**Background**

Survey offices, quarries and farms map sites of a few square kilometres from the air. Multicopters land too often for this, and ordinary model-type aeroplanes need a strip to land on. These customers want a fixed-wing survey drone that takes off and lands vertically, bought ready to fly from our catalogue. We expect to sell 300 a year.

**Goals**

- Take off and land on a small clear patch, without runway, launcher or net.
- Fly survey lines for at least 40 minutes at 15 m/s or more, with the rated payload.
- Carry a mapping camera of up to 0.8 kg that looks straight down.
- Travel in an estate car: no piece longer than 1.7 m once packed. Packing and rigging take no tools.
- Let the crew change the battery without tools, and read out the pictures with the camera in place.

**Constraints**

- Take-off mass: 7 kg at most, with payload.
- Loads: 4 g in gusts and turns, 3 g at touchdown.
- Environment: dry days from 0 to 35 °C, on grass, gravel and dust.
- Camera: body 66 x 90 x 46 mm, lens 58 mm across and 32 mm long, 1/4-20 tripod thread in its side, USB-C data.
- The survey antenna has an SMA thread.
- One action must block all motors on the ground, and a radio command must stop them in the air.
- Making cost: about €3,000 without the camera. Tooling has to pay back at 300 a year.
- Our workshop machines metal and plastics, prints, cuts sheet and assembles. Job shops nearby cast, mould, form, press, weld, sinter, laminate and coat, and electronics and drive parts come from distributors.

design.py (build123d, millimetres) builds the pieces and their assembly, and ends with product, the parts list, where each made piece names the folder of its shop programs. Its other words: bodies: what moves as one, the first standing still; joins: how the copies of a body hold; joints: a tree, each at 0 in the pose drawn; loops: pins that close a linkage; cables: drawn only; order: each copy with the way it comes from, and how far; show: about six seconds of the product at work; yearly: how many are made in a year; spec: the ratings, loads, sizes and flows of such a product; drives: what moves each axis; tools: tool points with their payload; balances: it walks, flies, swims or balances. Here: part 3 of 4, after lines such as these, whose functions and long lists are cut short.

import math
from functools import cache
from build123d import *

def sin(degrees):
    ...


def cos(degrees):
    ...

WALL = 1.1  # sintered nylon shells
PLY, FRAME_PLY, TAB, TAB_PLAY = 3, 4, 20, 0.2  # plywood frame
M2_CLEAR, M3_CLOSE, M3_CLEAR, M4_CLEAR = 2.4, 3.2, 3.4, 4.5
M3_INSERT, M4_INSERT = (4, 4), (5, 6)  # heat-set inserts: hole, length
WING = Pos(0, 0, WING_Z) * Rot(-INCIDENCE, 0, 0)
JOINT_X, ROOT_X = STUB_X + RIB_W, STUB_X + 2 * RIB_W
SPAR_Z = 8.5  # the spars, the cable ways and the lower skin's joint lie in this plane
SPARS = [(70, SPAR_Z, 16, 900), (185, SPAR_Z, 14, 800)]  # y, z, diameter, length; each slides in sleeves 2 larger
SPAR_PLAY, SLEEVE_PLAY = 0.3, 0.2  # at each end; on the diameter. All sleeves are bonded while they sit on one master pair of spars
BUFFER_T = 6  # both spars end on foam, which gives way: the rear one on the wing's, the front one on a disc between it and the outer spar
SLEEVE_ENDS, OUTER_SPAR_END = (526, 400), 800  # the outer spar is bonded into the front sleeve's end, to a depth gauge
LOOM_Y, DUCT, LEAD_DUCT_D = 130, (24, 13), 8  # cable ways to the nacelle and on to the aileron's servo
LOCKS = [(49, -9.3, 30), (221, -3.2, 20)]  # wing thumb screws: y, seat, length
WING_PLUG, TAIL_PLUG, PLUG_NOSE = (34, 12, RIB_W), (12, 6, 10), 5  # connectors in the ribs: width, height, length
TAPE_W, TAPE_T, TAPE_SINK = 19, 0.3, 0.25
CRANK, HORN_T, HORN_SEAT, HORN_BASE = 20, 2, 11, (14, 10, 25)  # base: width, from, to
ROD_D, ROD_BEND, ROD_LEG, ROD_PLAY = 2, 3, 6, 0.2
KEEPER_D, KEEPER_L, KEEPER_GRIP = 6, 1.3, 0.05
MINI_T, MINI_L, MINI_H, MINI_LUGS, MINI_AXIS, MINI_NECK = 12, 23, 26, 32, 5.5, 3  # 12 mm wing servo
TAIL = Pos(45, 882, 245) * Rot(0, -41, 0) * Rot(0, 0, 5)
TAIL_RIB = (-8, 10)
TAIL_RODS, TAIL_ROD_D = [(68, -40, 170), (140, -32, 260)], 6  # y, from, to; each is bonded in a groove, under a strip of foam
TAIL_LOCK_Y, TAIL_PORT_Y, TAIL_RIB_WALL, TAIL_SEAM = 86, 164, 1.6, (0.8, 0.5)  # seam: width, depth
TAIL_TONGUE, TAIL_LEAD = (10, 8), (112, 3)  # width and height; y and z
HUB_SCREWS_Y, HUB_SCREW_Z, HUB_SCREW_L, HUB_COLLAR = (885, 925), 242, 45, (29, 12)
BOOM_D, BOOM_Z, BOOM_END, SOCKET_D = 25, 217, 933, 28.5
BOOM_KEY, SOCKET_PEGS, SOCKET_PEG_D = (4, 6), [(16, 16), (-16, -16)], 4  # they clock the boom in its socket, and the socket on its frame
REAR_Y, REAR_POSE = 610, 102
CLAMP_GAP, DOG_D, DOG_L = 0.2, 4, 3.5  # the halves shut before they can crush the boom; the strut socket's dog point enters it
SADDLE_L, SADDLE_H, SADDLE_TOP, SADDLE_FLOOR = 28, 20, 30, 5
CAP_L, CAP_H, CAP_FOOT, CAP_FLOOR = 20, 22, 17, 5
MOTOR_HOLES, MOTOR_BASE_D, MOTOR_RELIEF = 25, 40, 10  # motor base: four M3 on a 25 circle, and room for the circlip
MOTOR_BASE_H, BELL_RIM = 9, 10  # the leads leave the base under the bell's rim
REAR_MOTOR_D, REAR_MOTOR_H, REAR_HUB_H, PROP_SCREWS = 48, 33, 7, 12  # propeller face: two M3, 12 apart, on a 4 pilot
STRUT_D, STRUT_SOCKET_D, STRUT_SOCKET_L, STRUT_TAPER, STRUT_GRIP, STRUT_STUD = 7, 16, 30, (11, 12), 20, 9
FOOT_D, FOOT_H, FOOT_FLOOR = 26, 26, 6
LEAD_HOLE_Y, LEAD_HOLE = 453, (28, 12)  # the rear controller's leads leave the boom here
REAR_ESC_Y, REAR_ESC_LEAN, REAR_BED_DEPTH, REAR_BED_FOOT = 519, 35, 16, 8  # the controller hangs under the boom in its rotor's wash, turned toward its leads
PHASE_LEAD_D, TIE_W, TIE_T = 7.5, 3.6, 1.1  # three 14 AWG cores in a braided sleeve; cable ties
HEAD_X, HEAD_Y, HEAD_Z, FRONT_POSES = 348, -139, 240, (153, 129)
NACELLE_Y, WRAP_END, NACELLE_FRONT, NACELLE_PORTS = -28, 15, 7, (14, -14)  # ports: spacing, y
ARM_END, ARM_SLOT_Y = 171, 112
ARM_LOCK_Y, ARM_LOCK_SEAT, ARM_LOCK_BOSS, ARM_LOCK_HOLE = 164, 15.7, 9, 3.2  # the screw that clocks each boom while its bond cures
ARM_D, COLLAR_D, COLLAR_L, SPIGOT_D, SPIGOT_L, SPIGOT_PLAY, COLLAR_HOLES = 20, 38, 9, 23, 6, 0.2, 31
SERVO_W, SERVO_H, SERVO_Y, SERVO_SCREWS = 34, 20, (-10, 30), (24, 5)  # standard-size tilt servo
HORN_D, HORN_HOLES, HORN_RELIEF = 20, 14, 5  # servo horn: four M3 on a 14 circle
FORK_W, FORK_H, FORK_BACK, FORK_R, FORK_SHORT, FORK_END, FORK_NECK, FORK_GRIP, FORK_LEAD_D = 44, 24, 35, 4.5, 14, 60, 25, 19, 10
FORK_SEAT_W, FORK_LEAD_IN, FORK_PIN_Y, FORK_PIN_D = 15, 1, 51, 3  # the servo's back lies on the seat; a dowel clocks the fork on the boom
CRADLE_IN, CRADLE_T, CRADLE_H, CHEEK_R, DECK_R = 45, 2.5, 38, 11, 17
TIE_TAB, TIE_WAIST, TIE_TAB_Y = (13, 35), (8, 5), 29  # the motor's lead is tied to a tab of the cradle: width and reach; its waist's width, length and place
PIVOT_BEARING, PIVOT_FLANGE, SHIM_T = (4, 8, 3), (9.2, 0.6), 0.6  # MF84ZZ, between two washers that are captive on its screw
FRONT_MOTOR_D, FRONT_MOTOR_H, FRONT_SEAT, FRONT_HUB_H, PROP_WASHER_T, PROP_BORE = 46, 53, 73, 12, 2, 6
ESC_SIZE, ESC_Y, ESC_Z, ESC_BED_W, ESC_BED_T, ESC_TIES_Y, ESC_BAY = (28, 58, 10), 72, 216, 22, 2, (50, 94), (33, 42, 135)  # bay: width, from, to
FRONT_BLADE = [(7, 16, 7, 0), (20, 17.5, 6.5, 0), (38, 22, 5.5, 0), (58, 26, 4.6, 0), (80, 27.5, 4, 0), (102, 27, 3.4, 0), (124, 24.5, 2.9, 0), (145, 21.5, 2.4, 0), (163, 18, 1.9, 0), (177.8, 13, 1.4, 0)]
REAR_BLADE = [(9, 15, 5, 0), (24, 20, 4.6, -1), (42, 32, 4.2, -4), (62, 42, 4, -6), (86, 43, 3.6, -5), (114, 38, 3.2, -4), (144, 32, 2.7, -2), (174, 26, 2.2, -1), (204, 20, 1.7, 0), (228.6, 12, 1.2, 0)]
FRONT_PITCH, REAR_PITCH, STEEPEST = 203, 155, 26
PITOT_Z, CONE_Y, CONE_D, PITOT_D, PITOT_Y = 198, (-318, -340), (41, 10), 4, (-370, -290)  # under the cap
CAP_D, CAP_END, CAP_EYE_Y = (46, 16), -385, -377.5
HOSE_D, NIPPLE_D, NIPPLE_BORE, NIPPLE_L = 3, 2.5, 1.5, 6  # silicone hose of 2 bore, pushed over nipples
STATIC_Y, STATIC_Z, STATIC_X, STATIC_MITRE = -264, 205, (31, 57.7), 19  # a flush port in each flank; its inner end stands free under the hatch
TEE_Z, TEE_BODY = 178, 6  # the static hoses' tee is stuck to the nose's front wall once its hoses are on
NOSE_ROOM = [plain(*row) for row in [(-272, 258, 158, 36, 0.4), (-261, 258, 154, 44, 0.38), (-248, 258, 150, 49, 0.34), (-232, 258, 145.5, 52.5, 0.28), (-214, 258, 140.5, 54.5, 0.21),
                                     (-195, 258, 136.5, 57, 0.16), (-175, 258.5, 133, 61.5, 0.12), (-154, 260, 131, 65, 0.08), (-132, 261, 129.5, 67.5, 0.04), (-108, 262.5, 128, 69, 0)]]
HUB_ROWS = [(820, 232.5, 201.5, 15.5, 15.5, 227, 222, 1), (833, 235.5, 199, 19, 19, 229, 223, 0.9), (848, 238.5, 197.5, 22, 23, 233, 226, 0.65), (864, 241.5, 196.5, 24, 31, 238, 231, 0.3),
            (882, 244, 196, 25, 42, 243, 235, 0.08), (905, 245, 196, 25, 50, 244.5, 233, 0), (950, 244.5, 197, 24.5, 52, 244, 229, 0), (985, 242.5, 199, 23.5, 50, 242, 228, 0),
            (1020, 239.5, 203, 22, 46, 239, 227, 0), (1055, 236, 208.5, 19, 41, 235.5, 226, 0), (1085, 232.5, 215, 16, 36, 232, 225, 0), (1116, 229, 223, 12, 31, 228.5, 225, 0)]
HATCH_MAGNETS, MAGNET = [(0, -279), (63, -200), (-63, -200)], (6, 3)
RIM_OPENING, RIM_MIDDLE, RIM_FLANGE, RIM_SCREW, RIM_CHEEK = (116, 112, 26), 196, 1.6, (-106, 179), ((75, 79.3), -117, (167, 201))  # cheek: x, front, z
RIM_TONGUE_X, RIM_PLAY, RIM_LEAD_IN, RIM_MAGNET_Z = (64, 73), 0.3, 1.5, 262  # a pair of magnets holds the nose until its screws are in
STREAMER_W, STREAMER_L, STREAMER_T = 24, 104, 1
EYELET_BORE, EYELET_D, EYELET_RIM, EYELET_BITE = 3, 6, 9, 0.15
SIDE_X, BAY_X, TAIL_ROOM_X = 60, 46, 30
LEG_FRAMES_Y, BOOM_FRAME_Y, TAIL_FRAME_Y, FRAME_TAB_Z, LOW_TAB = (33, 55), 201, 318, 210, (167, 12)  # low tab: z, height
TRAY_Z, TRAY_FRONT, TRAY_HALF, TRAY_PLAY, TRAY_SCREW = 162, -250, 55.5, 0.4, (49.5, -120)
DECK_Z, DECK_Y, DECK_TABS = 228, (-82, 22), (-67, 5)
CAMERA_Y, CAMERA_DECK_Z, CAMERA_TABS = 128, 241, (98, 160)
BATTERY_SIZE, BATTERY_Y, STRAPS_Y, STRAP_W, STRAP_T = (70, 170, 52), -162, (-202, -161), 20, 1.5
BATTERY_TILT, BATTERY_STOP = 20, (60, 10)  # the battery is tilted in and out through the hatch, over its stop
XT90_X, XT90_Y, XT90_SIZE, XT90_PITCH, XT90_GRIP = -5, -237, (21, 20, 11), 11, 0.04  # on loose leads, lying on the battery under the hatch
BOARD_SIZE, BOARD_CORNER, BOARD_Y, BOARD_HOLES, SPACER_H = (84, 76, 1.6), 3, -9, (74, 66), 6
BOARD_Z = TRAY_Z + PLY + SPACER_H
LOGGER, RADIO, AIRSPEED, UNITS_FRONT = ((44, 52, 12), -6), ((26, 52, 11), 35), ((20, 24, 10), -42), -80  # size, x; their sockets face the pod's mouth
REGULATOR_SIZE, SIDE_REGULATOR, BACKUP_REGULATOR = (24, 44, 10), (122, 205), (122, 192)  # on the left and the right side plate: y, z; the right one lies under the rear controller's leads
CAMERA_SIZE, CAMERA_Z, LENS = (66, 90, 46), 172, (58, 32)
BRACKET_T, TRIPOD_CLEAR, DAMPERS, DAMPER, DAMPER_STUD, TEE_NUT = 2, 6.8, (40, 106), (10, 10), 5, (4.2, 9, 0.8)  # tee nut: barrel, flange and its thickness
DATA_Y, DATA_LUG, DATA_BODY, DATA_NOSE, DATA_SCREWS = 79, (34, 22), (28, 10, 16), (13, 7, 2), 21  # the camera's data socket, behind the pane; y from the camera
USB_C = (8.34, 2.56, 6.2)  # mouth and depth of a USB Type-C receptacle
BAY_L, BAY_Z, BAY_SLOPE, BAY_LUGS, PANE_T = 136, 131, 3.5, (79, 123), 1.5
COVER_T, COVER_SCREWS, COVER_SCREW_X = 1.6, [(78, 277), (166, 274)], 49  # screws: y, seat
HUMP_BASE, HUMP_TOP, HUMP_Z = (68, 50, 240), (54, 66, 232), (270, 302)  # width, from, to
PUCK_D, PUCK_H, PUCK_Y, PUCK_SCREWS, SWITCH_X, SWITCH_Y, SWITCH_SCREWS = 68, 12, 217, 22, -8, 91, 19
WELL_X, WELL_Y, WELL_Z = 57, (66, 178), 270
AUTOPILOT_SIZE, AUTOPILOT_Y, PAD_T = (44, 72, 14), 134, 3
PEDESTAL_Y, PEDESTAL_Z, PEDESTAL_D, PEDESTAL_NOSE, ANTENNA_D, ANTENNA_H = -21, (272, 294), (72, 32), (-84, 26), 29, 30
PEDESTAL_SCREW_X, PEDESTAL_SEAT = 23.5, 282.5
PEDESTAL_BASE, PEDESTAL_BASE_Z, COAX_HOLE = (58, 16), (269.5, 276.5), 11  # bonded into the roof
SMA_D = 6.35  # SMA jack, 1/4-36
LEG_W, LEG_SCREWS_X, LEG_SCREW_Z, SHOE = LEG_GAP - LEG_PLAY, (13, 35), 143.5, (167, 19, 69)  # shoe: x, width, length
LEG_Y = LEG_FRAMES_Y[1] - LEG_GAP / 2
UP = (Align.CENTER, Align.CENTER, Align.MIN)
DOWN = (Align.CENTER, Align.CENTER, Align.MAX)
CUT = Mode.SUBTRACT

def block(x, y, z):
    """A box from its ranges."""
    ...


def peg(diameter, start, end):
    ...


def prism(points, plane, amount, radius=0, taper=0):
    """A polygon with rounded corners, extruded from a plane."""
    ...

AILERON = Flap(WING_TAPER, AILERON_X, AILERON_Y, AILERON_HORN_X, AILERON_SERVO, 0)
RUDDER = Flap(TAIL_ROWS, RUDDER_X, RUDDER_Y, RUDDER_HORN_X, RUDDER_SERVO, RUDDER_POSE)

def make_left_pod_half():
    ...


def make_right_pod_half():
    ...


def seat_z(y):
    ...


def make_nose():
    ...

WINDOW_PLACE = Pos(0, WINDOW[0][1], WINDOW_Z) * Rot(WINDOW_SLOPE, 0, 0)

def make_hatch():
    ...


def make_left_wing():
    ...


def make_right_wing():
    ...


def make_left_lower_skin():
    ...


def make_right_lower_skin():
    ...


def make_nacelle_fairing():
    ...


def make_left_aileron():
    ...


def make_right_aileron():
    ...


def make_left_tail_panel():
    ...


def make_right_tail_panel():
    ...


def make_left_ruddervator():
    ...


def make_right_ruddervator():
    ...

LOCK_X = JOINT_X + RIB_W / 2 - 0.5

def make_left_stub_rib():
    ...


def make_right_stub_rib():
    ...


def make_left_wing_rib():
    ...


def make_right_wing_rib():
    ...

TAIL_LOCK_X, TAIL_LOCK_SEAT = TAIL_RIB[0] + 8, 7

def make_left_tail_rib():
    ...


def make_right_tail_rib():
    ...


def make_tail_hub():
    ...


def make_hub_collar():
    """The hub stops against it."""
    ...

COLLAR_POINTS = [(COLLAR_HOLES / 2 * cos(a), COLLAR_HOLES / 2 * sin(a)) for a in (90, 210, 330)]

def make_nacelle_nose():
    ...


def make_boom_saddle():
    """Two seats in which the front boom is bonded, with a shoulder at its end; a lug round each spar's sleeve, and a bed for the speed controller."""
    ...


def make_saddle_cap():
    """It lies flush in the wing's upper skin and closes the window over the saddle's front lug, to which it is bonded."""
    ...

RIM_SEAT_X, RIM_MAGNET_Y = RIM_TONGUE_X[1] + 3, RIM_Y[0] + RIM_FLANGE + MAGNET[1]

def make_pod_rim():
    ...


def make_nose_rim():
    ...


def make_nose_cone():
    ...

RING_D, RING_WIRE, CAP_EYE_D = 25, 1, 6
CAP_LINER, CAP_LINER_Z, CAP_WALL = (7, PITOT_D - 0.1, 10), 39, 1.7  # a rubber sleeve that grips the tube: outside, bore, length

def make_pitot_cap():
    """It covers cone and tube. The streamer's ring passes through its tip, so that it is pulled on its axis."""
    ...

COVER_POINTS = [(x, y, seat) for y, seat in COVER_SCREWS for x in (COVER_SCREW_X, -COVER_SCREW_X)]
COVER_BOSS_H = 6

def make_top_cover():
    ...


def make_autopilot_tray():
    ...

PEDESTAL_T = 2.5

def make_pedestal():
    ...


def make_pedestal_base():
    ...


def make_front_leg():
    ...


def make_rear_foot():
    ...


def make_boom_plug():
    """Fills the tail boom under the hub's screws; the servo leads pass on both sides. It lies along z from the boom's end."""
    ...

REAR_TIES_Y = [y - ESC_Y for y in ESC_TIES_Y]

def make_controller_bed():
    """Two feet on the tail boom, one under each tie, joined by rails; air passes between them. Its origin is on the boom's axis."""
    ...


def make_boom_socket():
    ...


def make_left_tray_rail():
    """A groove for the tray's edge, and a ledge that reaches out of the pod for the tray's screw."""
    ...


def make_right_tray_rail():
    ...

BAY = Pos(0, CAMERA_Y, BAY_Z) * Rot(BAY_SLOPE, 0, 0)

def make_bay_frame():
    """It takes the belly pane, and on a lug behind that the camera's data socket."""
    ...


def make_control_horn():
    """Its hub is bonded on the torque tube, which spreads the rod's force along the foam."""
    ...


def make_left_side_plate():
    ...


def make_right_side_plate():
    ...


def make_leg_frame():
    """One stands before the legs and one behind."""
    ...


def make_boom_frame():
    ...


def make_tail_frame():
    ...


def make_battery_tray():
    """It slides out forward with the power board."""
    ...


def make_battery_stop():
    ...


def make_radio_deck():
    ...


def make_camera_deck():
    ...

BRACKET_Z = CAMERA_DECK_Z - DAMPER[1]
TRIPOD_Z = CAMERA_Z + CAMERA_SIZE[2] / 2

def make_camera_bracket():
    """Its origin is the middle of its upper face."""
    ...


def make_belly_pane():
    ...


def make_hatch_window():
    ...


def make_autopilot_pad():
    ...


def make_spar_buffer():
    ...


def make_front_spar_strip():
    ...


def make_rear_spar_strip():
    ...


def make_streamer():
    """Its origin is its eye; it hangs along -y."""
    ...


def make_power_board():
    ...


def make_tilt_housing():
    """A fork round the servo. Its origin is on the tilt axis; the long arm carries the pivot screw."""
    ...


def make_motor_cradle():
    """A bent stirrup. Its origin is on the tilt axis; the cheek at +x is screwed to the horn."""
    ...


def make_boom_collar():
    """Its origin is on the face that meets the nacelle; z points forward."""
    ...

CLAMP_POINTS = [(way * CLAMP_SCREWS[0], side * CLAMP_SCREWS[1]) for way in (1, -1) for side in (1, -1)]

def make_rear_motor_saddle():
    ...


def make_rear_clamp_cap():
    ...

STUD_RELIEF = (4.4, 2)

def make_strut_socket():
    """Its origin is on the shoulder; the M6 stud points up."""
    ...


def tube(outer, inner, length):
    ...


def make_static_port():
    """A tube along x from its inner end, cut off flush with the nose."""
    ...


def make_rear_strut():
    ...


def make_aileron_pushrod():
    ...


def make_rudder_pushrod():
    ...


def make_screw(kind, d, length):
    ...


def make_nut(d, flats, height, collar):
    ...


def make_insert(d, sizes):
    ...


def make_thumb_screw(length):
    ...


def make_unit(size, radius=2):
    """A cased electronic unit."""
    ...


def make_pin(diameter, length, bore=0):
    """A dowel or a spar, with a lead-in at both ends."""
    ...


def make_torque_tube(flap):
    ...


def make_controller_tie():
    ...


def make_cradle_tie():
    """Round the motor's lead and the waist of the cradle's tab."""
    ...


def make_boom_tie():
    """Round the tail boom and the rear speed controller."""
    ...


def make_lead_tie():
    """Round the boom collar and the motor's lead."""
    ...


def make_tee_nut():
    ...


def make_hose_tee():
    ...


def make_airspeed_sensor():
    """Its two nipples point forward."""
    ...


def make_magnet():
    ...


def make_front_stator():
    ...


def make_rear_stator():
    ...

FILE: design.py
def make_front_bell():
    outer, top = FRONT_MOTOR_D / 2, FRONT_SEAT + FRONT_HUB_H + PROP_WASHER_T + 8
    with BuildPart() as bell:
        with BuildSketch(Plane.XZ):
            Polygon((0, 0.5), (2.5, 0.5), (2.5, 39.1), (6, 39.1), (6, 46), (18.2, 46), (18.2, BELL_RIM), (outer, BELL_RIM), (outer, FRONT_MOTOR_H - 2), (outer - 2, FRONT_MOTOR_H), (13, FRONT_MOTOR_H + 7), (11, FRONT_MOTOR_H + 9),
                    (11, FRONT_SEAT), (PROP_BORE / 2, FRONT_SEAT), (PROP_BORE / 2, top - 0.6), (PROP_BORE / 2 - 0.6, top), (0, top), align=None)
        revolve()
        with PolarLocations(16, 8):
            with Locations((0, 0, 40)):
                Cylinder(2.8, 30, align=UP, mode=CUT)
    return bell.part


def make_rear_bell():
    outer = REAR_MOTOR_D / 2
    with BuildPart() as bell:
        with BuildSketch(Plane.XZ):
            Polygon((0, 0.5), (2, 0.5), (2, 25.1), (10, 25.1), (10, 27), (21.2, 27), (21.2, BELL_RIM), (outer, BELL_RIM), (outer, REAR_MOTOR_H - 4), (11, REAR_MOTOR_H - 1), (10, REAR_MOTOR_H), (2, REAR_MOTOR_H),
                    (2, REAR_MOTOR_H + 4), (0, REAR_MOTOR_H + 4), align=None)
        revolve()
        with Locations((0, 0, REAR_MOTOR_H)):
            with PolarLocations(16.5, 6, 30):
                Cylinder(3.5, 7, align=DOWN, mode=CUT)
            with GridLocations(0, PROP_SCREWS, 1, 2):
                Cylinder(1.5, 7, align=DOWN, mode=CUT)
    return bell.part


def blade(rows, pitch, hand, z):
    rims = []
    for radius, chord, thick, lead in rows:
        twist = min(math.degrees(math.atan(pitch / (2 * math.pi * radius))), STEEPEST, radius * 1.2)
        front, back = (0, hand * chord / 2, 0), (0, -hand * chord / 2, 0)
        rim = Wire([Edge.make_bezier(front, (0, hand * chord * 0.4, thick * 1.1), (0, -hand * chord * 0.1, thick * 0.8), back), Edge.make_bezier(back, (0, 0, -thick * 0.2), (0, hand * chord * 0.4, -thick * 0.5), front)])
        rims.append(Pos(radius, hand * lead, z) * Rot(hand * twist, 0, 0) * rim)
    return Solid.make_loft(rims)


def make_front_propeller(hand):
    one = blade(FRONT_BLADE, FRONT_PITCH, hand, FRONT_HUB_H / 2 - 1)
    with BuildPart() as propeller:
        Cylinder(15, FRONT_HUB_H, align=UP)
        with PolarLocations(0, 3):
            add(one)
        Cylinder(PROP_BORE / 2 + 0.02, FRONT_HUB_H, align=UP, mode=CUT)
    return propeller.part


def make_rear_propeller():
    one = blade(REAR_BLADE, REAR_PITCH, -1, REAR_HUB_H / 2 - 0.7)
    with BuildPart() as propeller:
        Cylinder(13, REAR_HUB_H, align=UP)
        with PolarLocations(0, 2):
            add(one)
        Cylinder(2.02, REAR_HUB_H, align=UP, mode=CUT)
        with GridLocations(0, PROP_SCREWS, 1, 2):
            Cylinder(1.55, REAR_HUB_H, align=UP, mode=CUT)
    return propeller.part


def make_propeller_plate():
    with BuildPart() as plate:
        with BuildSketch():
            Circle(11)
            Circle(2, mode=CUT)
            with GridLocations(0, PROP_SCREWS, 1, 2):
                Circle(1.6, mode=CUT)
        extrude(amount=PROP_WASHER_T)
    return plate.part


SERVO_HOLES = [(way, SERVO_SCREWS[0], side * SERVO_SCREWS[1]) for way in (1, -1) for side in (1, -1)]


def make_tilt_servo_case():
    with BuildPart() as case:
        with BuildSketch(Plane.YZ):
            with Locations((sum(SERVO_Y) / 2, 0)):
                RectangleRounded(SERVO_Y[1] - SERVO_Y[0], SERVO_H, 2)
        extrude(amount=SERVO_W / 2, both=True)
        add(peg(6.06, (SERVO_W / 2 - 8, 0, 0), (SERVO_W / 2, 0, 0)), mode=CUT)
        add([peg(3, (way * (SERVO_W / 2 - 7), y, z), (way * SERVO_W / 2, y, z)) for way, y, z in SERVO_HOLES], mode=CUT)
    return case.part


HORN_POINTS = [(HORN_HOLES / 2 * cos(a), HORN_HOLES / 2 * sin(a)) for a in range(45, 360, 90)]


def make_tilt_servo_horn():
    start, end = SERVO_W / 2 + 0.3, CRADLE_IN / 2
    with BuildPart() as horn:
        add([peg(6, (start - 8, 0, 0), (start, 0, 0)), peg(HORN_D, (start, 0, 0), (end, 0, 0))])
        add([peg(3, (start, y, z), (end, y, z)) for y, z in HORN_POINTS], mode=CUT)
    return horn.part


def make_bearing_outer():
    bore, outside, width = PIVOT_BEARING
    with BuildPart() as ring:
        Cylinder(outside / 2, width, align=UP)
        with Locations((0, 0, width)):
            Cylinder(PIVOT_FLANGE[0] / 2, PIVOT_FLANGE[1], align=DOWN)
        Cylinder(bore / 2 + 0.85, width, align=UP, mode=CUT)
    return ring.part


def make_surface_servo_case():
    """Its origin is on the shaft in the arm's plane; the shaft lies along z."""
    with BuildPart() as case:
        with Locations((0, -MINI_AXIS, -MINI_NECK)):
            Box(MINI_T, MINI_L, MINI_H, align=DOWN)
            with Locations((0, 0, -6)):
                Box(MINI_T, MINI_LUGS, 1.5, align=DOWN)
        with Locations((0, 0, -MINI_NECK)):
            Cylinder(2.03, 6, align=DOWN, mode=CUT)
    return case.part


def make_surface_servo_arm():
    """As the case; the arm points along +y."""
    with BuildPart() as arm:
        with BuildSketch():
            Circle(4)
            Polygon((3.5, 0), (2.8, CRANK), (-2.8, CRANK), (-3.5, 0), align=None)
            with Locations((0, CRANK)):
                Circle(2.8)
                Circle((ROD_D + 0.1) / 2, mode=CUT)
        extrude(amount=HORN_T / 2, both=True)
        Cylinder(3.5, MINI_NECK - 0.1, align=DOWN)
        Cylinder(2, MINI_NECK + 5.8, align=DOWN)
    return arm.part


def make_keeper():
    """A dished push-on clip whose teeth bite the rod."""
    bore, rim, sheet = (ROD_D - KEEPER_GRIP) / 2, KEEPER_D / 2, 0.3
    with BuildPart() as keeper:
        with BuildSketch(Plane.XZ):
            Polygon((rim, 0), (rim, sheet), (rim - 0.8, sheet), (bore + sheet, KEEPER_L), (bore, KEEPER_L), (bore, KEEPER_L - 0.5), (rim - 1, 0), align=None)
        revolve()
    return keeper.part


def make_hinge_tape(flap):
    half, thick = TAPE_W / 2, TAPE_T / 2
    y, z = half * cos(flap.pose), half * sin(flap.pose)
    return prism([(-half, -thick), (0, -thick), (y, z - thick), (y, z + thick), (0, thick), (-half, thick)], Plane.YZ.offset((flap.ends[0] - flap.ends[1]) / 2), flap.ends[1] - flap.ends[0])


def make_rib_socket(size):
    width, height, length = size
    with BuildPart() as socket:
        Box(height, width, length, align=DOWN)
        Box(height - 2.4, width - 2.4, PLUG_NOSE + 0.5, align=DOWN, mode=CUT)
    return socket.part


def make_rib_plug(size):
    width, height, length = size
    with BuildPart() as plug:
        Box(height, width, length, align=UP)
        Box(height - 3, width - 3, PLUG_NOSE, align=DOWN)
        chamfer(plug.edges().group_by(Axis.Z)[0], 0.8)
    return plug.part


def make_battery_socket():
    width, length, height = XT90_SIZE
    with BuildPart() as socket:
        add(block((-width / 2, width / 2), (0, length), (0, height)))
        add(block((1 - width / 2, width / 2 - 1), (0, 10), (1, height - 1)), mode=CUT)
    return socket.part


def make_battery_plug():
    width, length, height = XT90_SIZE
    nose = width / 2 - 1 + XT90_GRIP / 2
    with BuildPart() as plug:
        add([block((-width / 2, width / 2), (8 - length, 0), (0.2, height)), block((-nose, nose), (0, 9.5), (1, height - 1))])
    return plug.part


def make_battery_strap():
    with BuildPart() as strap:
        with BuildSketch(Plane.XZ):
            with Locations((0, (BATTERY_SIZE[2] + PLY) / 2)):
                RectangleRounded(BATTERY_SIZE[0] + 2 * STRAP_T, BATTERY_SIZE[2] + PLY + 2 * STRAP_T, STRAP_T)
                Rectangle(BATTERY_SIZE[0], BATTERY_SIZE[2] + PLY, mode=CUT)
        extrude(amount=STRAP_W / 2, both=True)
    return strap.part


def make_camera():
    width, _, height = CAMERA_SIZE
    body = make_unit(CAMERA_SIZE, 6)
    with BuildPart() as camera:
        add(body)
        Cylinder(LENS[0] / 2, LENS[1], align=DOWN)
        with Locations((0, 0, -LENS[1])):
            Cone(20, 14, 3, align=UP, mode=CUT)
        add(peg(6.35, (width / 2 - 8, 0, height / 2), (width / 2, 0, height / 2)), mode=CUT)
    return camera.part


def make_data_socket():
    """Its origin is in its mouth, which looks down."""
    with BuildPart() as socket:
        Box(*DATA_NOSE, align=UP)
        with Locations((0, 0, DATA_NOSE[2])):
            Box(*DATA_BODY, align=UP)
            with GridLocations(DATA_SCREWS, 0, 2, 1):
                Cylinder(1.5, 6, align=UP, mode=CUT)
        with BuildSketch():
            SlotOverall(*USB_C[:2])
        extrude(amount=USB_C[2], mode=CUT)
    return socket.part


def make_damper():
    with BuildPart() as damper:
        Cylinder(DAMPER[0] / 2, DAMPER[1], align=UP)
        Cylinder(1.5, 5, align=UP, mode=CUT)
        with Locations((0, 0, DAMPER[1])):
            Cylinder(1.5, DAMPER_STUD, align=UP)
    return damper.part


def make_gnss_puck():
    with BuildPart() as puck:
        Cylinder(PUCK_D / 2, PUCK_H, align=UP)
        fillet(puck.edges().sort_by(Axis.Z)[-1], 3)
        with GridLocations(PUCK_SCREWS, 0, 2, 1):
            Cylinder(1.5, 6, align=UP, mode=CUT)
    return puck.part


def make_helical_antenna():
    with BuildPart() as antenna:
        Cylinder(ANTENNA_D / 2, ANTENNA_H, align=UP)
        fillet(antenna.edges().sort_by(Axis.Z)[-1], 3)
        Cylinder(SMA_D / 2, 8, align=UP, mode=CUT)
        Cylinder(5.5, 2, align=UP, mode=CUT)
    return antenna.part


def make_sma_jack():
    with BuildPart() as jack:
        with BuildSketch():
            RegularPolygon(5, 6, major_radius=False)
        extrude(amount=-2)
        Cylinder(2.5, 8, align=DOWN)
        Cylinder(SMA_D / 2, PEDESTAL_T + 6.5, align=UP)
    return jack.part

def make_arming_switch():
    with BuildPart() as switch:
        Box(SWITCH_SCREWS + 5, 7, 2, align=DOWN)
        Box(13, 7, 8, align=DOWN)
        with Locations((1.8, 0, 0)):
            Box(4, 4, COVER_T + 2, align=UP)
        with GridLocations(SWITCH_SCREWS, 0, 2, 1):
            Cylinder(1, 2, align=DOWN, mode=CUT)
    return switch.part


def make_pitot():
    with BuildPart() as pitot:
        Cylinder(PITOT_D / 2, PITOT_Y[1] - PITOT_Y[0], align=UP)
        fillet(pitot.edges().sort_by(Axis.Z)[-1], 1.2)
        Cylinder(4.5, 14, align=UP)
        Cylinder(NIPPLE_D / 2, NIPPLE_L, align=DOWN)
        Cylinder(0.6, 2 * (PITOT_Y[1] - PITOT_Y[0]), mode=CUT)
    return pitot.part


def make_streamer_ring():
    with BuildPart() as ring:
        Torus(RING_D / 2, RING_WIRE / 2)
    return ring.part


def make_eyelet():
    with BuildPart() as eyelet:
        Cylinder(EYELET_D / 2, STREAMER_T, align=UP)
        with Locations((0, 0, EYELET_BITE - 0.5), (0, 0, STREAMER_T - EYELET_BITE)):
            Cylinder(EYELET_RIM / 2, 0.5, align=UP)
        Cylinder(EYELET_BORE / 2, 4, mode=CUT)
    return eyelet.part


def make_tail_boom():
    start = BOOM_FRAME_Y + FRAME_PLY
    blank = tube(BOOM_D, BOOM_D - 2, BOOM_END - start)
    with BuildPart() as boom:
        add(blank)
        add([peg(M3_CLEAR, (0, -BOOM_D, y - start), (0, BOOM_D, y - start)) for y in HUB_SCREWS_Y], mode=CUT)
        add(peg(DOG_D + 0.1, (0, 0, REAR_Y - start), (0, BOOM_D, REAR_Y - start)), mode=CUT)
        add(block((-BOOM_KEY[0] / 2 - 0.1, BOOM_KEY[0] / 2 + 0.1), (0, BOOM_D), (0, BOOM_KEY[1] + 0.5)), mode=CUT)
        with BuildSketch(Plane.YZ):
            with Locations((0, LEAD_HOLE_Y - start)):
                SlotOverall(*LEAD_HOLE, rotation=90)
        extrude(amount=-BOOM_D, mode=CUT)
    return boom.part


def make_boom_grommet():
    """Its origin is on the boom's axis, which lies along z."""
    def slot(more):
        with BuildPart() as part:
            with BuildSketch(Plane.YZ):
                SlotOverall(LEAD_HOLE[0] + more, LEAD_HOLE[1] + more, rotation=90)
            extrude(amount=-BOOM_D)
        return part.part
    lip, neck = (slot(more) & Pos(0, 0, -20) * tube(BOOM_D + 2, bore, 40) for more, bore in ((3, BOOM_D), (0, BOOM_D - 4)))
    return lip + neck - slot(-2.2)


ARM_START = HEAD_Y + FORK_END - FORK_GRIP


def make_front_boom():
    blank = tube(ARM_D, ARM_D - 2, ARM_END - ARM_START)
    with BuildPart() as boom:
        add(blank)
        with BuildSketch(Plane.XZ):  # the sleeved servo lead's way out, its edge sealed with resin
            with Locations((0, ARM_SLOT_Y - ARM_START)):
                SlotOverall(22, 6, rotation=90)
        extrude(amount=-ARM_D, mode=CUT)
        add(peg(ARM_LOCK_HOLE, (0, 0, ARM_LOCK_Y - ARM_START), (0, ARM_D, ARM_LOCK_Y - ARM_START)), mode=CUT)
        add(peg(FORK_PIN_D + 0.1, (0, -ARM_D, HEAD_Y + FORK_PIN_Y - ARM_START), (0, ARM_D, HEAD_Y + FORK_PIN_Y - ARM_START)), mode=CUT)
    return boom.part


# ---------------------------------------------------------------- places
def facing(point, z_dir, x_dir=None):
    return Plane(point, x_dir=x_dir, z_dir=z_dir).location


def across(place):
    """The same place on the right side, for a mirrored piece or one that is symmetric about its own YZ plane."""
    plane = Plane(place)
    (x, y, z), a, c = plane.origin, plane.x_dir, plane.z_dir
    return facing((-x, y, z), (-c.X, c.Y, c.Z), (a.X, -a.Y, -a.Z))


def pair(*places):
    return [*places, *(across(place) for place in places)]


def on_heads(*places):
    """The same places on both tilt heads, which are built alike."""
    return [Pos(way * HEAD_X, HEAD_Y, HEAD_Z) * place for way in (1, -1) for place in places]


def turned_pair(place):
    """For a piece that is symmetric about its own XY plane."""
    return [place, across(place) * Rot(0, 180, 0)]


OUTBOARD, INBOARD, AFT, FORWARD, UNDER = Rot(0, 90, 0), Rot(0, -90, 0), Rot(-90, 0, 0), Rot(90, 0, 0), Rot(180, 0, 0)
HEAD = Pos(HEAD_X, HEAD_Y, HEAD_Z)
COLLAR = Pos(HEAD_X, NACELLE_Y, HEAD_Z) * FORWARD
PIVOT = Pos(-FORK_W / 2 - SHIM_T, 0, 0) * INBOARD
ARM_LOCK = Pos(HEAD_X, ARM_LOCK_Y, HEAD_Z - ARM_LOCK_SEAT) * UNDER
MOTORS = on_heads(Pos(0, 0, CRADLE_H))
TAB_LEAD_Z = CRADLE_H + PHASE_LEAD_D / 2
REAR = Pos(0, REAR_Y, BOOM_Z)
REAR_MOTOR = REAR * Pos(0, 0, SADDLE_H)
REAR_BED = Pos(0, REAR_ESC_Y, BOOM_Z) * Rot(0, REAR_ESC_LEAN, 0)
REAR_ESC = REAR_BED * Pos(0, 0, -REAR_BED_DEPTH - ESC_SIZE[2])
REAR_HUB = REAR_MOTOR * Pos(0, 0, REAR_MOTOR_H) * Rot(0, 0, REAR_POSE)
MOTOR_POINTS = [(MOTOR_HOLES / 2 * cos(a), MOTOR_HOLES / 2 * sin(a)) for a in range(45, 360, 90)]
GRID = [(0.5, 0.5), (0.5, -0.5), (-0.5, 0.5), (-0.5, -0.5)]
LINKAGES = [(WING, AILERON), (TAIL, RUDDER)]
PITOT_CAP = Pos(0, CONE_Y[0], PITOT_Z) * FORWARD * Rot(0, 0, -30)
TEE = Pos(0, NOSE_ROOM[0][0] + TEE_BODY / 2, TEE_Z)
RING = PITOT_CAP * Pos(RING_D / 2 - 2, 0, CONE_Y[0] - CAP_EYE_Y)
STREAMER = RING * Rot(0, 0, -34) * Pos(RING_D / 2 + (EYELET_BORE - RING_WIRE) / 2 - 0.3, 0, 0) * Rot(0, 0, 90) * Rot(0, 90, 0) * Pos(0, 0, -STREAMER_T / 2)
BATTERY_BACK, BATTERY_TOP = BATTERY_Y + BATTERY_SIZE[1] / 2, TRAY_Z + PLY + BATTERY_SIZE[2]
AUTOPILOT_Z, DATA_PORT = WELL_Z + WALL + PAD_T, BAY * Pos(0, DATA_Y, 0)
OUTER_SPAR_X = SPARS[0][3] / 2 + SPAR_PLAY + BUFFER_T


def in_pattern(frame, spacing, z=0):
    return [frame * Pos(u * spacing[0], v * spacing[1], z) for u, v in GRID]


def hinged(panel, flap):
    return panel * flap.swung * flap.frame.inverse()


if __name__ == "__main__":
    cap_screw, button_screw = (cache(lambda d, length, kind=kind: make_screw(kind, d, length)) for kind in ("ISO4762", "ISO7380"))
    m3_insert, m4_insert = make_insert(3, M3_INSERT), make_insert(4, M4_INSERT)
    magnet, esc = make_magnet(), make_unit(ESC_SIZE)
    board_top, deck_top = Pos(0, BOARD_Y, BOARD_Z + BOARD_SIZE[2]), DECK_Z + PLY
    leg_points = [(way * x, LEG_SCREW_Z) for way in (1, -1) for x in LEG_SCREWS_X]

    def copies(piece, places):
        return [place * piece for place in places]

    assembly = Compound(children=[
        make_left_pod_half(),  # Left pod half-1
        make_right_pod_half(),  # Right pod half-1
        make_left_side_plate(),  # Left side plate-1
        make_right_side_plate(),  # Right side plate-1
        *copies(make_leg_frame(), [Pos(0, y + FRAME_PLY, 0) * FORWARD for y in LEG_FRAMES_Y]),  # Leg frame
        Pos(0, BOOM_FRAME_Y + FRAME_PLY, 0) * FORWARD * make_boom_frame(),  # Boom frame-1
        Pos(0, TAIL_FRAME_Y, BOOM_Z) * AFT * make_tail_frame(),  # Tail frame-1
        Pos(0, 0, TRAY_Z) * make_battery_tray(),  # Battery tray-1
        Pos(0, BATTERY_BACK + BATTERY_STOP[1] / 2, TRAY_Z + PLY) * make_battery_stop(),  # Battery stop-1
        make_left_tray_rail(),  # Left tray rail-1
        make_right_tray_rail(),  # Right tray rail-1
        *copies(m3_insert, pair(Pos(*TRAY_SCREW, TRAY_Z))),  # Tray insert
        *copies(button_screw(3, 6), pair(Pos(*TRAY_SCREW, TRAY_Z + PLY))),  # Tray screw
        Pos(0, 0, DECK_Z) * make_radio_deck(),  # Radio deck-1
        Pos(0, 0, CAMERA_DECK_Z) * make_camera_deck(),  # Camera deck-1
        Pos(0, BOOM_FRAME_Y + FRAME_PLY, BOOM_Z) * AFT * make_boom_socket(),  # Boom socket-1
        Pos(0, BOARD_Y, BOARD_Z) * make_power_board(),  # Power board-1
        *copies(tube(6, 3.2, SPACER_H), in_pattern(Pos(0, BOARD_Y, TRAY_Z + PLY), BOARD_HOLES)),  # Board spacer
        *copies(button_screw(3, 16), in_pattern(board_top, BOARD_HOLES)),  # Board screw
        *copies(make_nut(3, 5.5, 2.4, 4), [place * UNDER for place in in_pattern(Pos(0, BOARD_Y, TRAY_Z), BOARD_HOLES)]),  # Board nut
        Pos(0, BATTERY_Y, TRAY_Z + PLY) * make_unit(BATTERY_SIZE, 5),  # Battery-1
        *copies(make_battery_strap(), [Pos(0, y, TRAY_Z) for y in STRAPS_Y]),  # Battery strap
        Pos(XT90_X, XT90_Y, BATTERY_TOP) * make_battery_socket(),  # Battery socket-1
        Pos(XT90_X, XT90_Y, BATTERY_TOP) * make_battery_plug(),  # Battery plug-1
        Pos(LOGGER[1], UNITS_FRONT + LOGGER[0][1] / 2, deck_top) * make_unit(LOGGER[0]),  # GNSS logger-1
        Pos(RADIO[1], UNITS_FRONT + RADIO[0][1] / 2, deck_top) * make_unit(RADIO[0]),  # Radio-1
        *copies(make_unit(REGULATOR_SIZE), [Pos(SIDE_X, *SIDE_REGULATOR) * INBOARD, Pos(-SIDE_X, *BACKUP_REGULATOR) * OUTBOARD]),  # Servo regulator
        Pos(AIRSPEED[1], UNITS_FRONT + AIRSPEED[0][1] / 2, deck_top) * make_airspeed_sensor(),  # Airspeed sensor-1
        *copies(esc, [*pair(Pos(HEAD_X, ESC_Y, ESC_Z)), REAR_ESC]),  # Speed controller
        *copies(make_controller_tie(), pair(*(Pos(HEAD_X, y, ESC_Z) for y in ESC_TIES_Y))),  # Controller tie
        Pos(0, CAMERA_Y, CAMERA_Z) * make_camera(),  # Camera-1
        Pos(0, CAMERA_Y, BRACKET_Z) * make_camera_bracket(),  # Camera bracket-1
        Pos(CAMERA_SIZE[0] / 2 + BRACKET_T, CAMERA_Y, TRIPOD_Z) * OUTBOARD * cap_screw(6.35, 8),  # Tripod screw-1
        *copies(make_damper(), in_pattern(Pos(0, CAMERA_Y, BRACKET_Z), DAMPERS)),  # Camera damper
        *copies(make_tee_nut(), in_pattern(Pos(0, CAMERA_Y, CAMERA_DECK_Z + PLY), DAMPERS)),  # Damper nut
        *copies(button_screw(3, 6), in_pattern(Pos(0, CAMERA_Y, BRACKET_Z - BRACKET_T) * UNDER, DAMPERS)),  # Damper screw
        BAY * make_bay_frame(),  # Bay frame-1
        BAY * Pos(0, 0, -PANE_T) * make_belly_pane(),  # Belly pane-1
        *copies(m3_insert, in_pattern(BAY * UNDER, BAY_LUGS)),  # Pane insert
        *copies(button_screw(3, 6), in_pattern(BAY * UNDER, BAY_LUGS, PANE_T)),  # Pane screw
        DATA_PORT * make_data_socket(),  # Data socket-1
        *copies(button_screw(3, 6), [DATA_PORT * Pos(way * DATA_SCREWS / 2, 0, 0) * UNDER for way in (1, -1)]),  # Socket screw
        *copies(make_front_leg(), [Pos(0, LEG_Y, 0) * Rot(0, 0, turn) for turn in (0, 180)]),  # Front leg
        *copies(tube(9, 4.3, 0.8), [Pos(x, y, z) * FORWARD for y in (LEG_FRAMES_Y[0], LEG_FRAMES_Y[1] + FRAME_PLY + 0.8) for x, z in leg_points]),  # Leg washer
        *copies(cap_screw(4, 35), [Pos(x, LEG_FRAMES_Y[0] - 0.8, z) * FORWARD for x, z in leg_points]),  # Leg screw
        *copies(make_nut(4, 7, 3.2, 5), [Pos(x, LEG_FRAMES_Y[1] + FRAME_PLY + 0.8, z) * AFT for x, z in leg_points]),  # Leg nut
        make_autopilot_tray(),  # Autopilot tray-1
        Pos(0, AUTOPILOT_Y, WELL_Z + WALL) * make_autopilot_pad(),  # Autopilot pad-1
        Pos(0, AUTOPILOT_Y, AUTOPILOT_Z) * make_unit(AUTOPILOT_SIZE, 4),  # Autopilot-1
        make_top_cover(),  # Top cover-1
        *copies(m3_insert, [Pos(point) for point in COVER_POINTS]),  # Cover insert
        *copies(button_screw(3, 10), [Pos(x, y, z + COVER_BOSS_H - 1) for x, y, z in COVER_POINTS]),  # Cover screw
        Pos(0, PUCK_Y, HUMP_Z[1]) * make_gnss_puck(),  # GNSS puck-1
        *copies(button_screw(3, 6), pair(Pos(PUCK_SCREWS / 2, PUCK_Y, HUMP_Z[1] - COVER_T) * UNDER)),  # Puck screw
        Pos(SWITCH_X, SWITCH_Y, HUMP_Z[1] - COVER_T) * make_arming_switch(),  # Arming switch-1
        *copies(make_screw("ISO7045", 2, 4), [Pos(SWITCH_X + way * SWITCH_SCREWS / 2, SWITCH_Y, HUMP_Z[1]) for way in (1, -1)]),  # Switch screw
        make_pedestal(),  # Pedestal-1
        Pos(0, PEDESTAL_Y, PEDESTAL_BASE_Z[0]) * make_pedestal_base(),  # Pedestal base-1
        *copies(m3_insert, pair(Pos(PEDESTAL_SCREW_X, PEDESTAL_Y, PEDESTAL_BASE_Z[1]))),  # Pedestal insert
        *copies(button_screw(3, 10), pair(Pos(PEDESTAL_SCREW_X, PEDESTAL_Y, PEDESTAL_SEAT))),  # Pedestal screw
        Pos(0, PEDESTAL_Y, PEDESTAL_Z[1] - PEDESTAL_T) * make_sma_jack(),  # Antenna jack-1
        Pos(0, PEDESTAL_Y, PEDESTAL_Z[1]) * make_nut(SMA_D, 8, 1.6, 1.6),  # Jack nut-1
        Pos(0, PEDESTAL_Y, PEDESTAL_Z[1]) * make_helical_antenna(),  # Helical antenna-1
        make_pod_rim(),  # Pod rim-1
        make_nose_rim(),  # Nose rim-1
        *copies(m3_insert, pair(Pos(RIM_TONGUE_X[1] - RIM_PLAY, *RIM_SCREW) * OUTBOARD)),  # Rim insert
        *copies(magnet, [Pos(0, RIM_MAGNET_Y, RIM_MAGNET_Z) * way for way in (AFT, FORWARD)]),  # Rim magnet
        *copies(button_screw(3, 8), pair(Pos(RIM_SEAT_X, *RIM_SCREW) * OUTBOARD)),  # Rim screw
        make_nose(),  # Nose-1
        make_hatch(),  # Hatch-1
        WINDOW_PLACE * make_hatch_window(),  # Hatch window-1
        *copies(magnet, [Pos(x, y, seat_z(y) - drop) for drop in (MAGNET[1], 0) for x, y in HATCH_MAGNETS]),  # Magnet
        Pos(0, CONE_Y[0], PITOT_Z) * FORWARD * make_nose_cone(),  # Nose cone-1
        Pos(0, PITOT_Y[1], PITOT_Z) * FORWARD * make_pitot(),  # Pitot tube-1
        *copies(make_static_port(), turned_pair(Pos(STATIC_X[0], STATIC_Y, STATIC_Z))),  # Static port
        TEE * make_hose_tee(),  # Hose tee-1
        PITOT_CAP * make_pitot_cap(),  # Pitot cap-1
        PITOT_CAP * Pos(0, 0, CAP_LINER_Z) * tube(*CAP_LINER),  # Cap liner-1
        RING * make_streamer_ring(),  # Streamer ring-1
        STREAMER * make_streamer(),  # Streamer-1
        STREAMER * make_eyelet(),  # Eyelet-1
        WING * Pos(-JOINT_X, *SPARS[0][:2]) * OUTBOARD * tube(SPARS[0][2] + 2, SPARS[0][2] + SLEEVE_PLAY, 2 * JOINT_X),  # Front pod sleeve-1
        WING * Pos(-JOINT_X, *SPARS[1][:2]) * OUTBOARD * tube(SPARS[1][2] + 2, SPARS[1][2] + SLEEVE_PLAY, 2 * JOINT_X),  # Rear pod sleeve-1
        WING * Pos(-SPARS[0][3] / 2, *SPARS[0][:2]) * OUTBOARD * make_pin(*SPARS[0][2:], SPARS[0][2] - 2),  # Front spar-1
        WING * Pos(-SPARS[1][3] / 2, *SPARS[1][:2]) * OUTBOARD * make_pin(*SPARS[1][2:], SPARS[1][2] - 2),  # Rear spar-1
        WING * make_left_stub_rib(),  # Left stub rib-1
        WING * make_right_stub_rib(),  # Right stub rib-1
        *copies(make_rib_socket(WING_PLUG), pair(WING * Pos(JOINT_X, LOOM_Y, SPAR_Z) * OUTBOARD)),  # Wing socket
        WING * make_left_wing(),  # Left wing-1
        WING * make_right_wing(),  # Right wing-1
        WING * make_left_wing_rib(),  # Left wing rib-1
        WING * make_right_wing_rib(),  # Right wing rib-1
        *copies(make_rib_plug(WING_PLUG), pair(WING * Pos(JOINT_X, LOOM_Y, SPAR_Z) * OUTBOARD)),  # Wing plug
        *copies(m4_insert, pair(*(WING * Pos(LOCK_X, y, seat + length + 0.5) for y, seat, length in LOCKS))),  # Lock insert
        *copies(make_thumb_screw(LOCKS[0][2]), pair(WING * Pos(LOCK_X, *LOCKS[0][:2]) * UNDER)),  # Front thumb screw
        *copies(make_thumb_screw(LOCKS[1][2]), pair(WING * Pos(LOCK_X, *LOCKS[1][:2]) * UNDER)),  # Rear thumb screw
        *copies(tube(SPARS[0][2] + 2, SPARS[0][2] + SLEEVE_PLAY, SLEEVE_ENDS[0] - JOINT_X), pair(WING * Pos(JOINT_X, *SPARS[0][:2]) * OUTBOARD)),  # Front wing sleeve
        *copies(tube(SPARS[1][2] + 2, SPARS[1][2] + SLEEVE_PLAY, SLEEVE_ENDS[1] - JOINT_X), pair(WING * Pos(JOINT_X, *SPARS[1][:2]) * OUTBOARD)),  # Rear wing sleeve
        *copies(make_pin(SPARS[0][2], OUTER_SPAR_END - OUTER_SPAR_X, SPARS[0][2] - 2), pair(WING * Pos(OUTER_SPAR_X, *SPARS[0][:2]) * OUTBOARD)),  # Outer spar
        *copies(make_spar_buffer(), pair(WING * Pos(OUTER_SPAR_X, *SPARS[0][:2]) * INBOARD)),  # Spar buffer
        WING * make_left_lower_skin(),  # Left lower skin-1
        WING * make_right_lower_skin(),  # Right lower skin-1
        hinged(WING, AILERON) * make_left_aileron(),  # Left aileron-1
        across(hinged(WING, AILERON)) * make_right_aileron(),  # Right aileron-1
        *copies(make_hinge_tape(AILERON), pair(WING * AILERON.frame * Pos(sum(AILERON.ends) / 2, 0, 0) * Rot(AILERON.slope, 0, 0))),  # Aileron tape
        *copies(make_torque_tube(AILERON), pair(WING * AILERON.swung * AILERON.tube * Pos(AILERON.tube_start, 0, 0) * OUTBOARD)),  # Aileron torque tube
        *copies(make_aileron_pushrod(), turned_pair(WING * AILERON.rod)),  # Aileron pushrod
        *copies(make_surface_servo_case(), [at for panel, flap in LINKAGES for at in pair(panel * flap.shaft * OUTBOARD)]),  # Surface servo
        *copies(make_surface_servo_arm(), [at for panel, flap in LINKAGES for at in pair(panel * flap.arm * OUTBOARD * Rot(0, 0, -90))]),  # Servo arm
        *copies(make_control_horn(), [at for panel, flap in LINKAGES for at in pair(panel * flap.swung)]),  # Control horn
        *copies(make_keeper(), [at for panel, flap in LINKAGES for at in pair(*(panel * flap.rod * Pos(-HORN_T / 2 - ROD_PLAY, y, 0) * INBOARD for y in (0, flap.rod_length)))]),  # Keeper
        *copies(make_nacelle_nose(), pair(Pos(HEAD_X, 0, 0))),  # Nacelle nose
        *copies(make_nacelle_fairing(), pair(Pos(HEAD_X, 0, 0))),  # Nacelle fairing
        *copies(make_boom_saddle(), pair(WING * Pos(HEAD_X, 0, 0))),  # Boom saddle
        *copies(make_saddle_cap(), pair(WING * Pos(HEAD_X, 0, 0))),  # Saddle cap
        *copies(make_boom_collar(), pair(COLLAR)),  # Boom collar
        *copies(make_lead_tie(), pair(Pos(HEAD_X, NACELLE_Y - COLLAR_L / 2, HEAD_Z))),  # Lead tie
        *copies(m3_insert, pair(*(COLLAR * Pos(point) for point in COLLAR_POINTS))),  # Collar insert
        *copies(button_screw(3, 14), pair(*(COLLAR * Pos(*point, COLLAR_L) for point in COLLAR_POINTS))),  # Collar screw
        *copies(make_front_boom(), pair(Pos(HEAD_X, ARM_START, HEAD_Z) * AFT)),  # Front boom
        *copies(m3_insert, pair(ARM_LOCK)),  # Saddle insert
        *copies(cap_screw(3, 8), pair(ARM_LOCK)),  # Boom lock screw
        *copies(make_tilt_housing(), on_heads(Pos())),  # Tilt housing
        *copies(make_pin(FORK_PIN_D, FORK_H), on_heads(Pos(0, FORK_PIN_Y, -FORK_H / 2))),  # Housing dowel
        *copies(make_tilt_servo_case(), on_heads(Pos())),  # Tilt servo
        *copies(make_tilt_servo_horn(), on_heads(Pos())),  # Tilt horn
        *copies(button_screw(3, 10), on_heads(*(Pos(way * FORK_W / 2, y, z) * Rot(0, 90 * way, 0) for way, y, z in SERVO_HOLES))),  # Servo screw
        *copies(make_motor_cradle(), on_heads(Pos())),  # Motor cradle
        *copies(make_cradle_tie(), on_heads(Pos(0, TIE_TAB_Y, TAB_LEAD_Z))),  # Cradle tie
        *copies(button_screw(3, 6), on_heads(*(Pos(CRADLE_IN / 2 + CRADLE_T, y, z) * OUTBOARD for y, z in HORN_POINTS))),  # Horn screw
        *copies(make_bearing_outer(), on_heads(PIVOT)),  # Pivot bearing outer
        *copies(tube(PIVOT_BEARING[0] + 1.6, PIVOT_BEARING[0], PIVOT_BEARING[2]), on_heads(PIVOT)),  # Pivot bearing inner
        *copies(tube(5.5, 4, SHIM_T), on_heads(*(PIVOT * Pos(0, 0, z) for z in (-SHIM_T, PIVOT_BEARING[2])))),  # Pivot shim
        *copies(button_screw(4, 8), on_heads(PIVOT * Pos(0, 0, PIVOT_BEARING[2] + SHIM_T))),  # Pivot screw
        *copies(make_front_stator(), MOTORS),  # Front stator
        *copies(make_front_bell(), MOTORS),  # Front bell
        *copies(cap_screw(3, 8), [at * Pos(*point, -CRADLE_T) * UNDER for at in MOTORS for point in MOTOR_POINTS]),  # Front motor screw
        MOTORS[0] * Pos(0, 0, FRONT_SEAT) * Rot(0, 0, FRONT_POSES[0]) * make_front_propeller(1),  # Left propeller-1
        MOTORS[1] * Pos(0, 0, FRONT_SEAT) * Rot(0, 0, FRONT_POSES[1]) * make_front_propeller(-1),  # Right propeller-1
        *copies(tube(20, PROP_BORE + 0.1, PROP_WASHER_T), [at * Pos(0, 0, FRONT_SEAT + FRONT_HUB_H) for at in MOTORS]),  # Propeller washer
        *copies(make_nut(6, 10, 5.2, 7), [at * Pos(0, 0, FRONT_SEAT + FRONT_HUB_H + PROP_WASHER_T) for at in MOTORS]),  # Propeller nut
        Pos(0, BOOM_FRAME_Y + FRAME_PLY, BOOM_Z) * AFT * make_tail_boom(),  # Tail boom-1
        Pos(0, BOOM_END, BOOM_Z) * FORWARD * make_boom_plug(),  # Boom plug-1
        Pos(0, LEAD_HOLE_Y, BOOM_Z) * AFT * make_boom_grommet(),  # Boom grommet-1
        REAR_BED * make_controller_bed(),  # Controller bed-1
        *copies(make_boom_tie(), [REAR_BED * Pos(0, y, 0) for y in REAR_TIES_Y]),  # Boom tie
        REAR * make_rear_motor_saddle(),  # Rear motor saddle-1
        REAR * UNDER * make_rear_clamp_cap(),  # Rear clamp cap-1
        *copies(cap_screw(3, 14), [REAR * UNDER * Pos(*point, CLAMP_GAP / 2 + CAP_FLOOR) for point in CLAMP_POINTS]),  # Clamp screw
        REAR_MOTOR * make_rear_stator(),  # Rear stator-1
        REAR_MOTOR * Rot(0, 0, REAR_POSE) * make_rear_bell(),  # Rear bell-1
        *copies(cap_screw(3, 10), [REAR_MOTOR * Pos(*point, -SADDLE_FLOOR) * UNDER for point in MOTOR_POINTS]),  # Rear motor screw
        REAR_HUB * make_rear_propeller(),  # Rear propeller-1
        REAR_HUB * Pos(0, 0, REAR_HUB_H) * make_propeller_plate(),  # Propeller plate-1
        *copies(cap_screw(3, 14), [REAR_HUB * Pos(0, y, REAR_HUB_H + PROP_WASHER_T) for y in (PROP_SCREWS / 2, -PROP_SCREWS / 2)]),  # Propeller screw
        REAR * Pos(0, 0, -CAP_H) * make_strut_socket(),  # Strut socket-1
        Pos(0, REAR_Y, FOOT_FLOOR) * make_rear_strut(),  # Rear strut-1
        Pos(0, REAR_Y, 0) * make_rear_foot(),  # Rear foot-1
        make_tail_hub(),  # Tail hub-1
        Pos(0, HUB_ROWS[0][0], BOOM_Z) * FORWARD * make_hub_collar(),  # Hub collar-1
        *copies(make_rib_socket(TAIL_PLUG), pair(TAIL * Pos(TAIL_RIB[0], *TAIL_LEAD) * OUTBOARD)),  # Tail socket
        *copies(make_rib_plug(TAIL_PLUG), pair(TAIL * Pos(TAIL_RIB[0], *TAIL_LEAD) * OUTBOARD)),  # Tail plug
        *copies(m3_insert, [Pos(0, y, HUB_SCREW_Z - HUB_SCREW_L) * UNDER for y in HUB_SCREWS_Y] + pair(TAIL * Pos(TAIL_LOCK_X, TAIL_LOCK_Y, TAIL_TONGUE[1] / 2))),  # Hub insert
        *copies(cap_screw(3, HUB_SCREW_L), [Pos(0, y, HUB_SCREW_Z) for y in HUB_SCREWS_Y]),  # Hub screw
        TAIL * make_left_tail_panel(),  # Left tail panel-1
        across(TAIL) * make_right_tail_panel(),  # Right tail panel-1
        TAIL * make_left_tail_rib(),  # Left tail rib-1
        across(TAIL) * make_right_tail_rib(),  # Right tail rib-1
        *copies(tube(TAIL_ROD_D, TAIL_ROD_D - 2, TAIL_RODS[0][2] - TAIL_RODS[0][1]), pair(TAIL * Pos(TAIL_RODS[0][1], TAIL_RODS[0][0], 0) * OUTBOARD)),  # Front tail spar

        *copies(tube(TAIL_ROD_D, TAIL_ROD_D - 2, TAIL_RODS[1][2] - TAIL_RODS[1][1]), pair(TAIL * Pos(TAIL_RODS[1][1], TAIL_RODS[1][0], 0) * OUTBOARD)),  # Rear tail spar
        *copies(make_front_spar_strip(), turned_pair(TAIL * Pos(0, TAIL_RODS[0][0], 0) * FORWARD)),  # Front spar strip
        *copies(make_rear_spar_strip(), turned_pair(TAIL * Pos(0, TAIL_RODS[1][0], 0) * FORWARD)),  # Rear spar strip
        *copies(button_screw(3, 8), pair(TAIL * Pos(TAIL_LOCK_X, TAIL_LOCK_Y, TAIL_LOCK_SEAT))),  # Tail screw
        hinged(TAIL, RUDDER) * make_left_ruddervator(),  # Left ruddervator-1
        across(hinged(TAIL, RUDDER)) * make_right_ruddervator(),  # Right ruddervator-1
        *copies(make_hinge_tape(RUDDER), pair(TAIL * RUDDER.frame * Pos(sum(RUDDER.ends) / 2, 0, 0) * Rot(RUDDER.slope, 0, 0))),  # Rudder tape
        *copies(make_torque_tube(RUDDER), pair(TAIL * RUDDER.swung * RUDDER.tube * Pos(RUDDER.tube_start, 0, 0) * OUTBOARD)),  # Rudder torque tube
        *copies(make_rudder_pushrod(), turned_pair(TAIL * RUDDER.rod)),  # Rudder pushrod
    ])


# ---------------------------------------------------------------- product
WHITE, GREY, RED, BLACK, CARBON = "#ecedea plastic", "#7b848c plastic", "#d5262c plastic", "#1c1c1e plastic", "#232325 plastic"
BLACK_METAL, STEEL = "#1e1e20 anodised aluminium", "stainless steel"


def made(name, material, finish):
    return {name: {"folder": name.lower().replace(" ", "_"), "material": material, "finish": finish}}


def carbon(outer, inner, length, note=""):
    grams = round(1.55e-3 * math.pi / 4 * (outer ** 2 - inner ** 2) * length)
    return {"bought": f"carbon fibre tube {outer} x {inner:g} x {length:.0f}{note}", "material": "carbon fibre", "finish": CARBON, "grams": grams}


def tapped(d, pitch, holes, male=False):
    return [{"male": male, "d": d, "pitch": pitch, "from": start, "to": end} for start, end in holes]


def unit(name, grams, finish=BLACK, **more):
    return {"bought": name, "grams": grams, "finish": finish, **more}


def numbered(name, *numbers):
    return [f"{name}-{k}" for k in numbers]


def first(name, count):
    return numbered(name, *range(1, count + 1))


def of_side(name, side, count=1):
    """The copies of a piece that has count copies on each side; side is 0 on the left and 1 on the right."""
    return numbered(name, *range(side * count + 1, (side + 1) * count + 1))


def point(frame, *at):
    return [round(v, 3) for v in (frame * Pos(*at)).position]


def heading(frame, *way):
    return [round(v, 5) for v in (frame * Pos(*way)).position - frame.position]


def sided(side, vector):
    return [-vector[0] if side else vector[0], *vector[1:]]


def put(copies, way=None, travel=30, **more):
    copies = [copies] if isinstance(copies, str) else copies
    return {"put": copies, **({"from": way, "travel": travel} if way else {}), **more}


def group(name, *steps):
    return {"group": name, "steps": list(steps)}


def lead(d, finish, route, side=0, moving=None):
    """A cable through the corners of its route, each rounded to over three diameters where there is room; moving is the body that holds its first straight."""
    route = [Vector(sided(side, list(corner))) for corner in route]
    legs = [b - a for a, b in zip(route, route[1:])]
    needs = [0, *(math.tan(math.radians(a.get_angle(b)) / 2) for a, b in zip(legs, legs[1:])), 0]
    fits = [(leg.length - 0.5) / (a + b) if a + b else 0 for leg, a, b in zip(legs, needs, needs[1:])]
    through = [(route[0], legs[0])]
    for k in range(1, len(route) - 1):
        back = needs[k] * min(3.2 * d, fits[k - 1], fits[k])
        through += [(route[k] - legs[k - 1].normalized() * back, legs[k - 1]), (route[k] + legs[k].normalized() * back, legs[k])]
    through.append((route[-1], legs[-1]))
    return {"d": d, "finish": finish, "through": [[moving if moving and k < 2 else "frame", [round(v, 2) for v in at], [round(v, 4) for v in way.normalized()]] for k, (at, way) in enumerate(through)]}


FRONT_MOTOR = "brushless outrunner motor 3520, knurled propeller seat, 400 rpm/V, 24 V 900 W"
REAR_MOTOR_NAME = "brushless outrunner motor 4112, 400 rpm/V, 24 V 750 W"
TILT_SERVO = "digital robot servo 40 x 20 x 34, tapped metal case, steel gears, magnetic encoder, 7.4 V 2.9 N m"
SURFACE_SERVO = "wing servo 12 mm, metal gears, 7.4 V 0.4 N m"
BEARING = "flanged ball bearing MF84ZZ 4 x 8 x 3"
BASE_THREADS = tapped(3, 0.5, [([x, y, 0], [x, y, 7]) for x, y in MOTOR_POINTS])
SIDES = ("Left", "Right")

pieces = {}
for side_name in SIDES:
    for part in ("pod half", "wing", "lower skin", "aileron", "tail panel", "ruddervator"):
        pieces |= made(f"{side_name} {part}", "foam", WHITE)  # expanded polyolefin beads, 30 g/l
    pieces |= made(f"{side_name} side plate", "plywood", "plywood")
    for part in ("stub rib", "wing rib", "tail rib", "tray rail"):
        pieces |= made(f"{side_name} {part}", "PA12", GREY)
for material, finish, names in [
    ("foam", WHITE, ["Nose", "Hatch", "Autopilot pad", "Spar buffer", "Front spar strip", "Rear spar strip"]),
    ("foam", GREY, ["Nacelle fairing"]),
    ("PA12", GREY, ["Pod rim", "Nose rim", "Nacelle nose", "Boom saddle", "Saddle cap", "Boom socket", "Boom plug", "Bay frame", "Autopilot tray", "Pedestal base"]),
    ("PA12", BLACK, ["Hub collar", "Controller bed"]),
    ("PA12", WHITE, ["Tail hub", "Control horn"]),
    ("PA12", RED, ["Nose cone", "Pitot cap", "Top cover", "Pedestal", "Rear foot"]),
    ("ASA", RED, ["Front leg"]),
    ("plywood", "plywood", ["Leg frame", "Boom frame", "Tail frame", "Battery tray", "Battery stop", "Radio deck", "Camera deck"]),
    ("acrylic", "clear", ["Hatch window", "Belly pane"]),
    ("fabric", "#a81c26 fabric", ["Streamer"]),
    ("aluminium 6061-T6", BLACK_METAL, ["Tilt housing", "Boom collar", "Rear motor saddle", "Rear clamp cap", "Strut socket"]),
    ("aluminium 5052-H32", BLACK_METAL, ["Motor cradle", "Camera bracket"]),
    ("aluminium 7075-T6", "#b81e24 anodised aluminium", ["Rear strut"]),
    ("stainless steel 304", STEEL, ["Aileron pushrod", "Rudder pushrod"]),
    ("brass C360", "brass", ["Static port"]),
    ("FR4", "green plastic", ["Power board"]),
]:
    for piece in names:
        pieces |= made(piece, material, finish)
pieces["Strut socket"]["threads"] = tapped(6, 1, [([0, 0, STUD_RELIEF[1]], [0, 0, STRUT_STUD])], True)
pieces["Rear clamp cap"]["threads"] = tapped(6, 1, [([0, 0, BOOM_D / 2], [0, 0, CAP_H])])
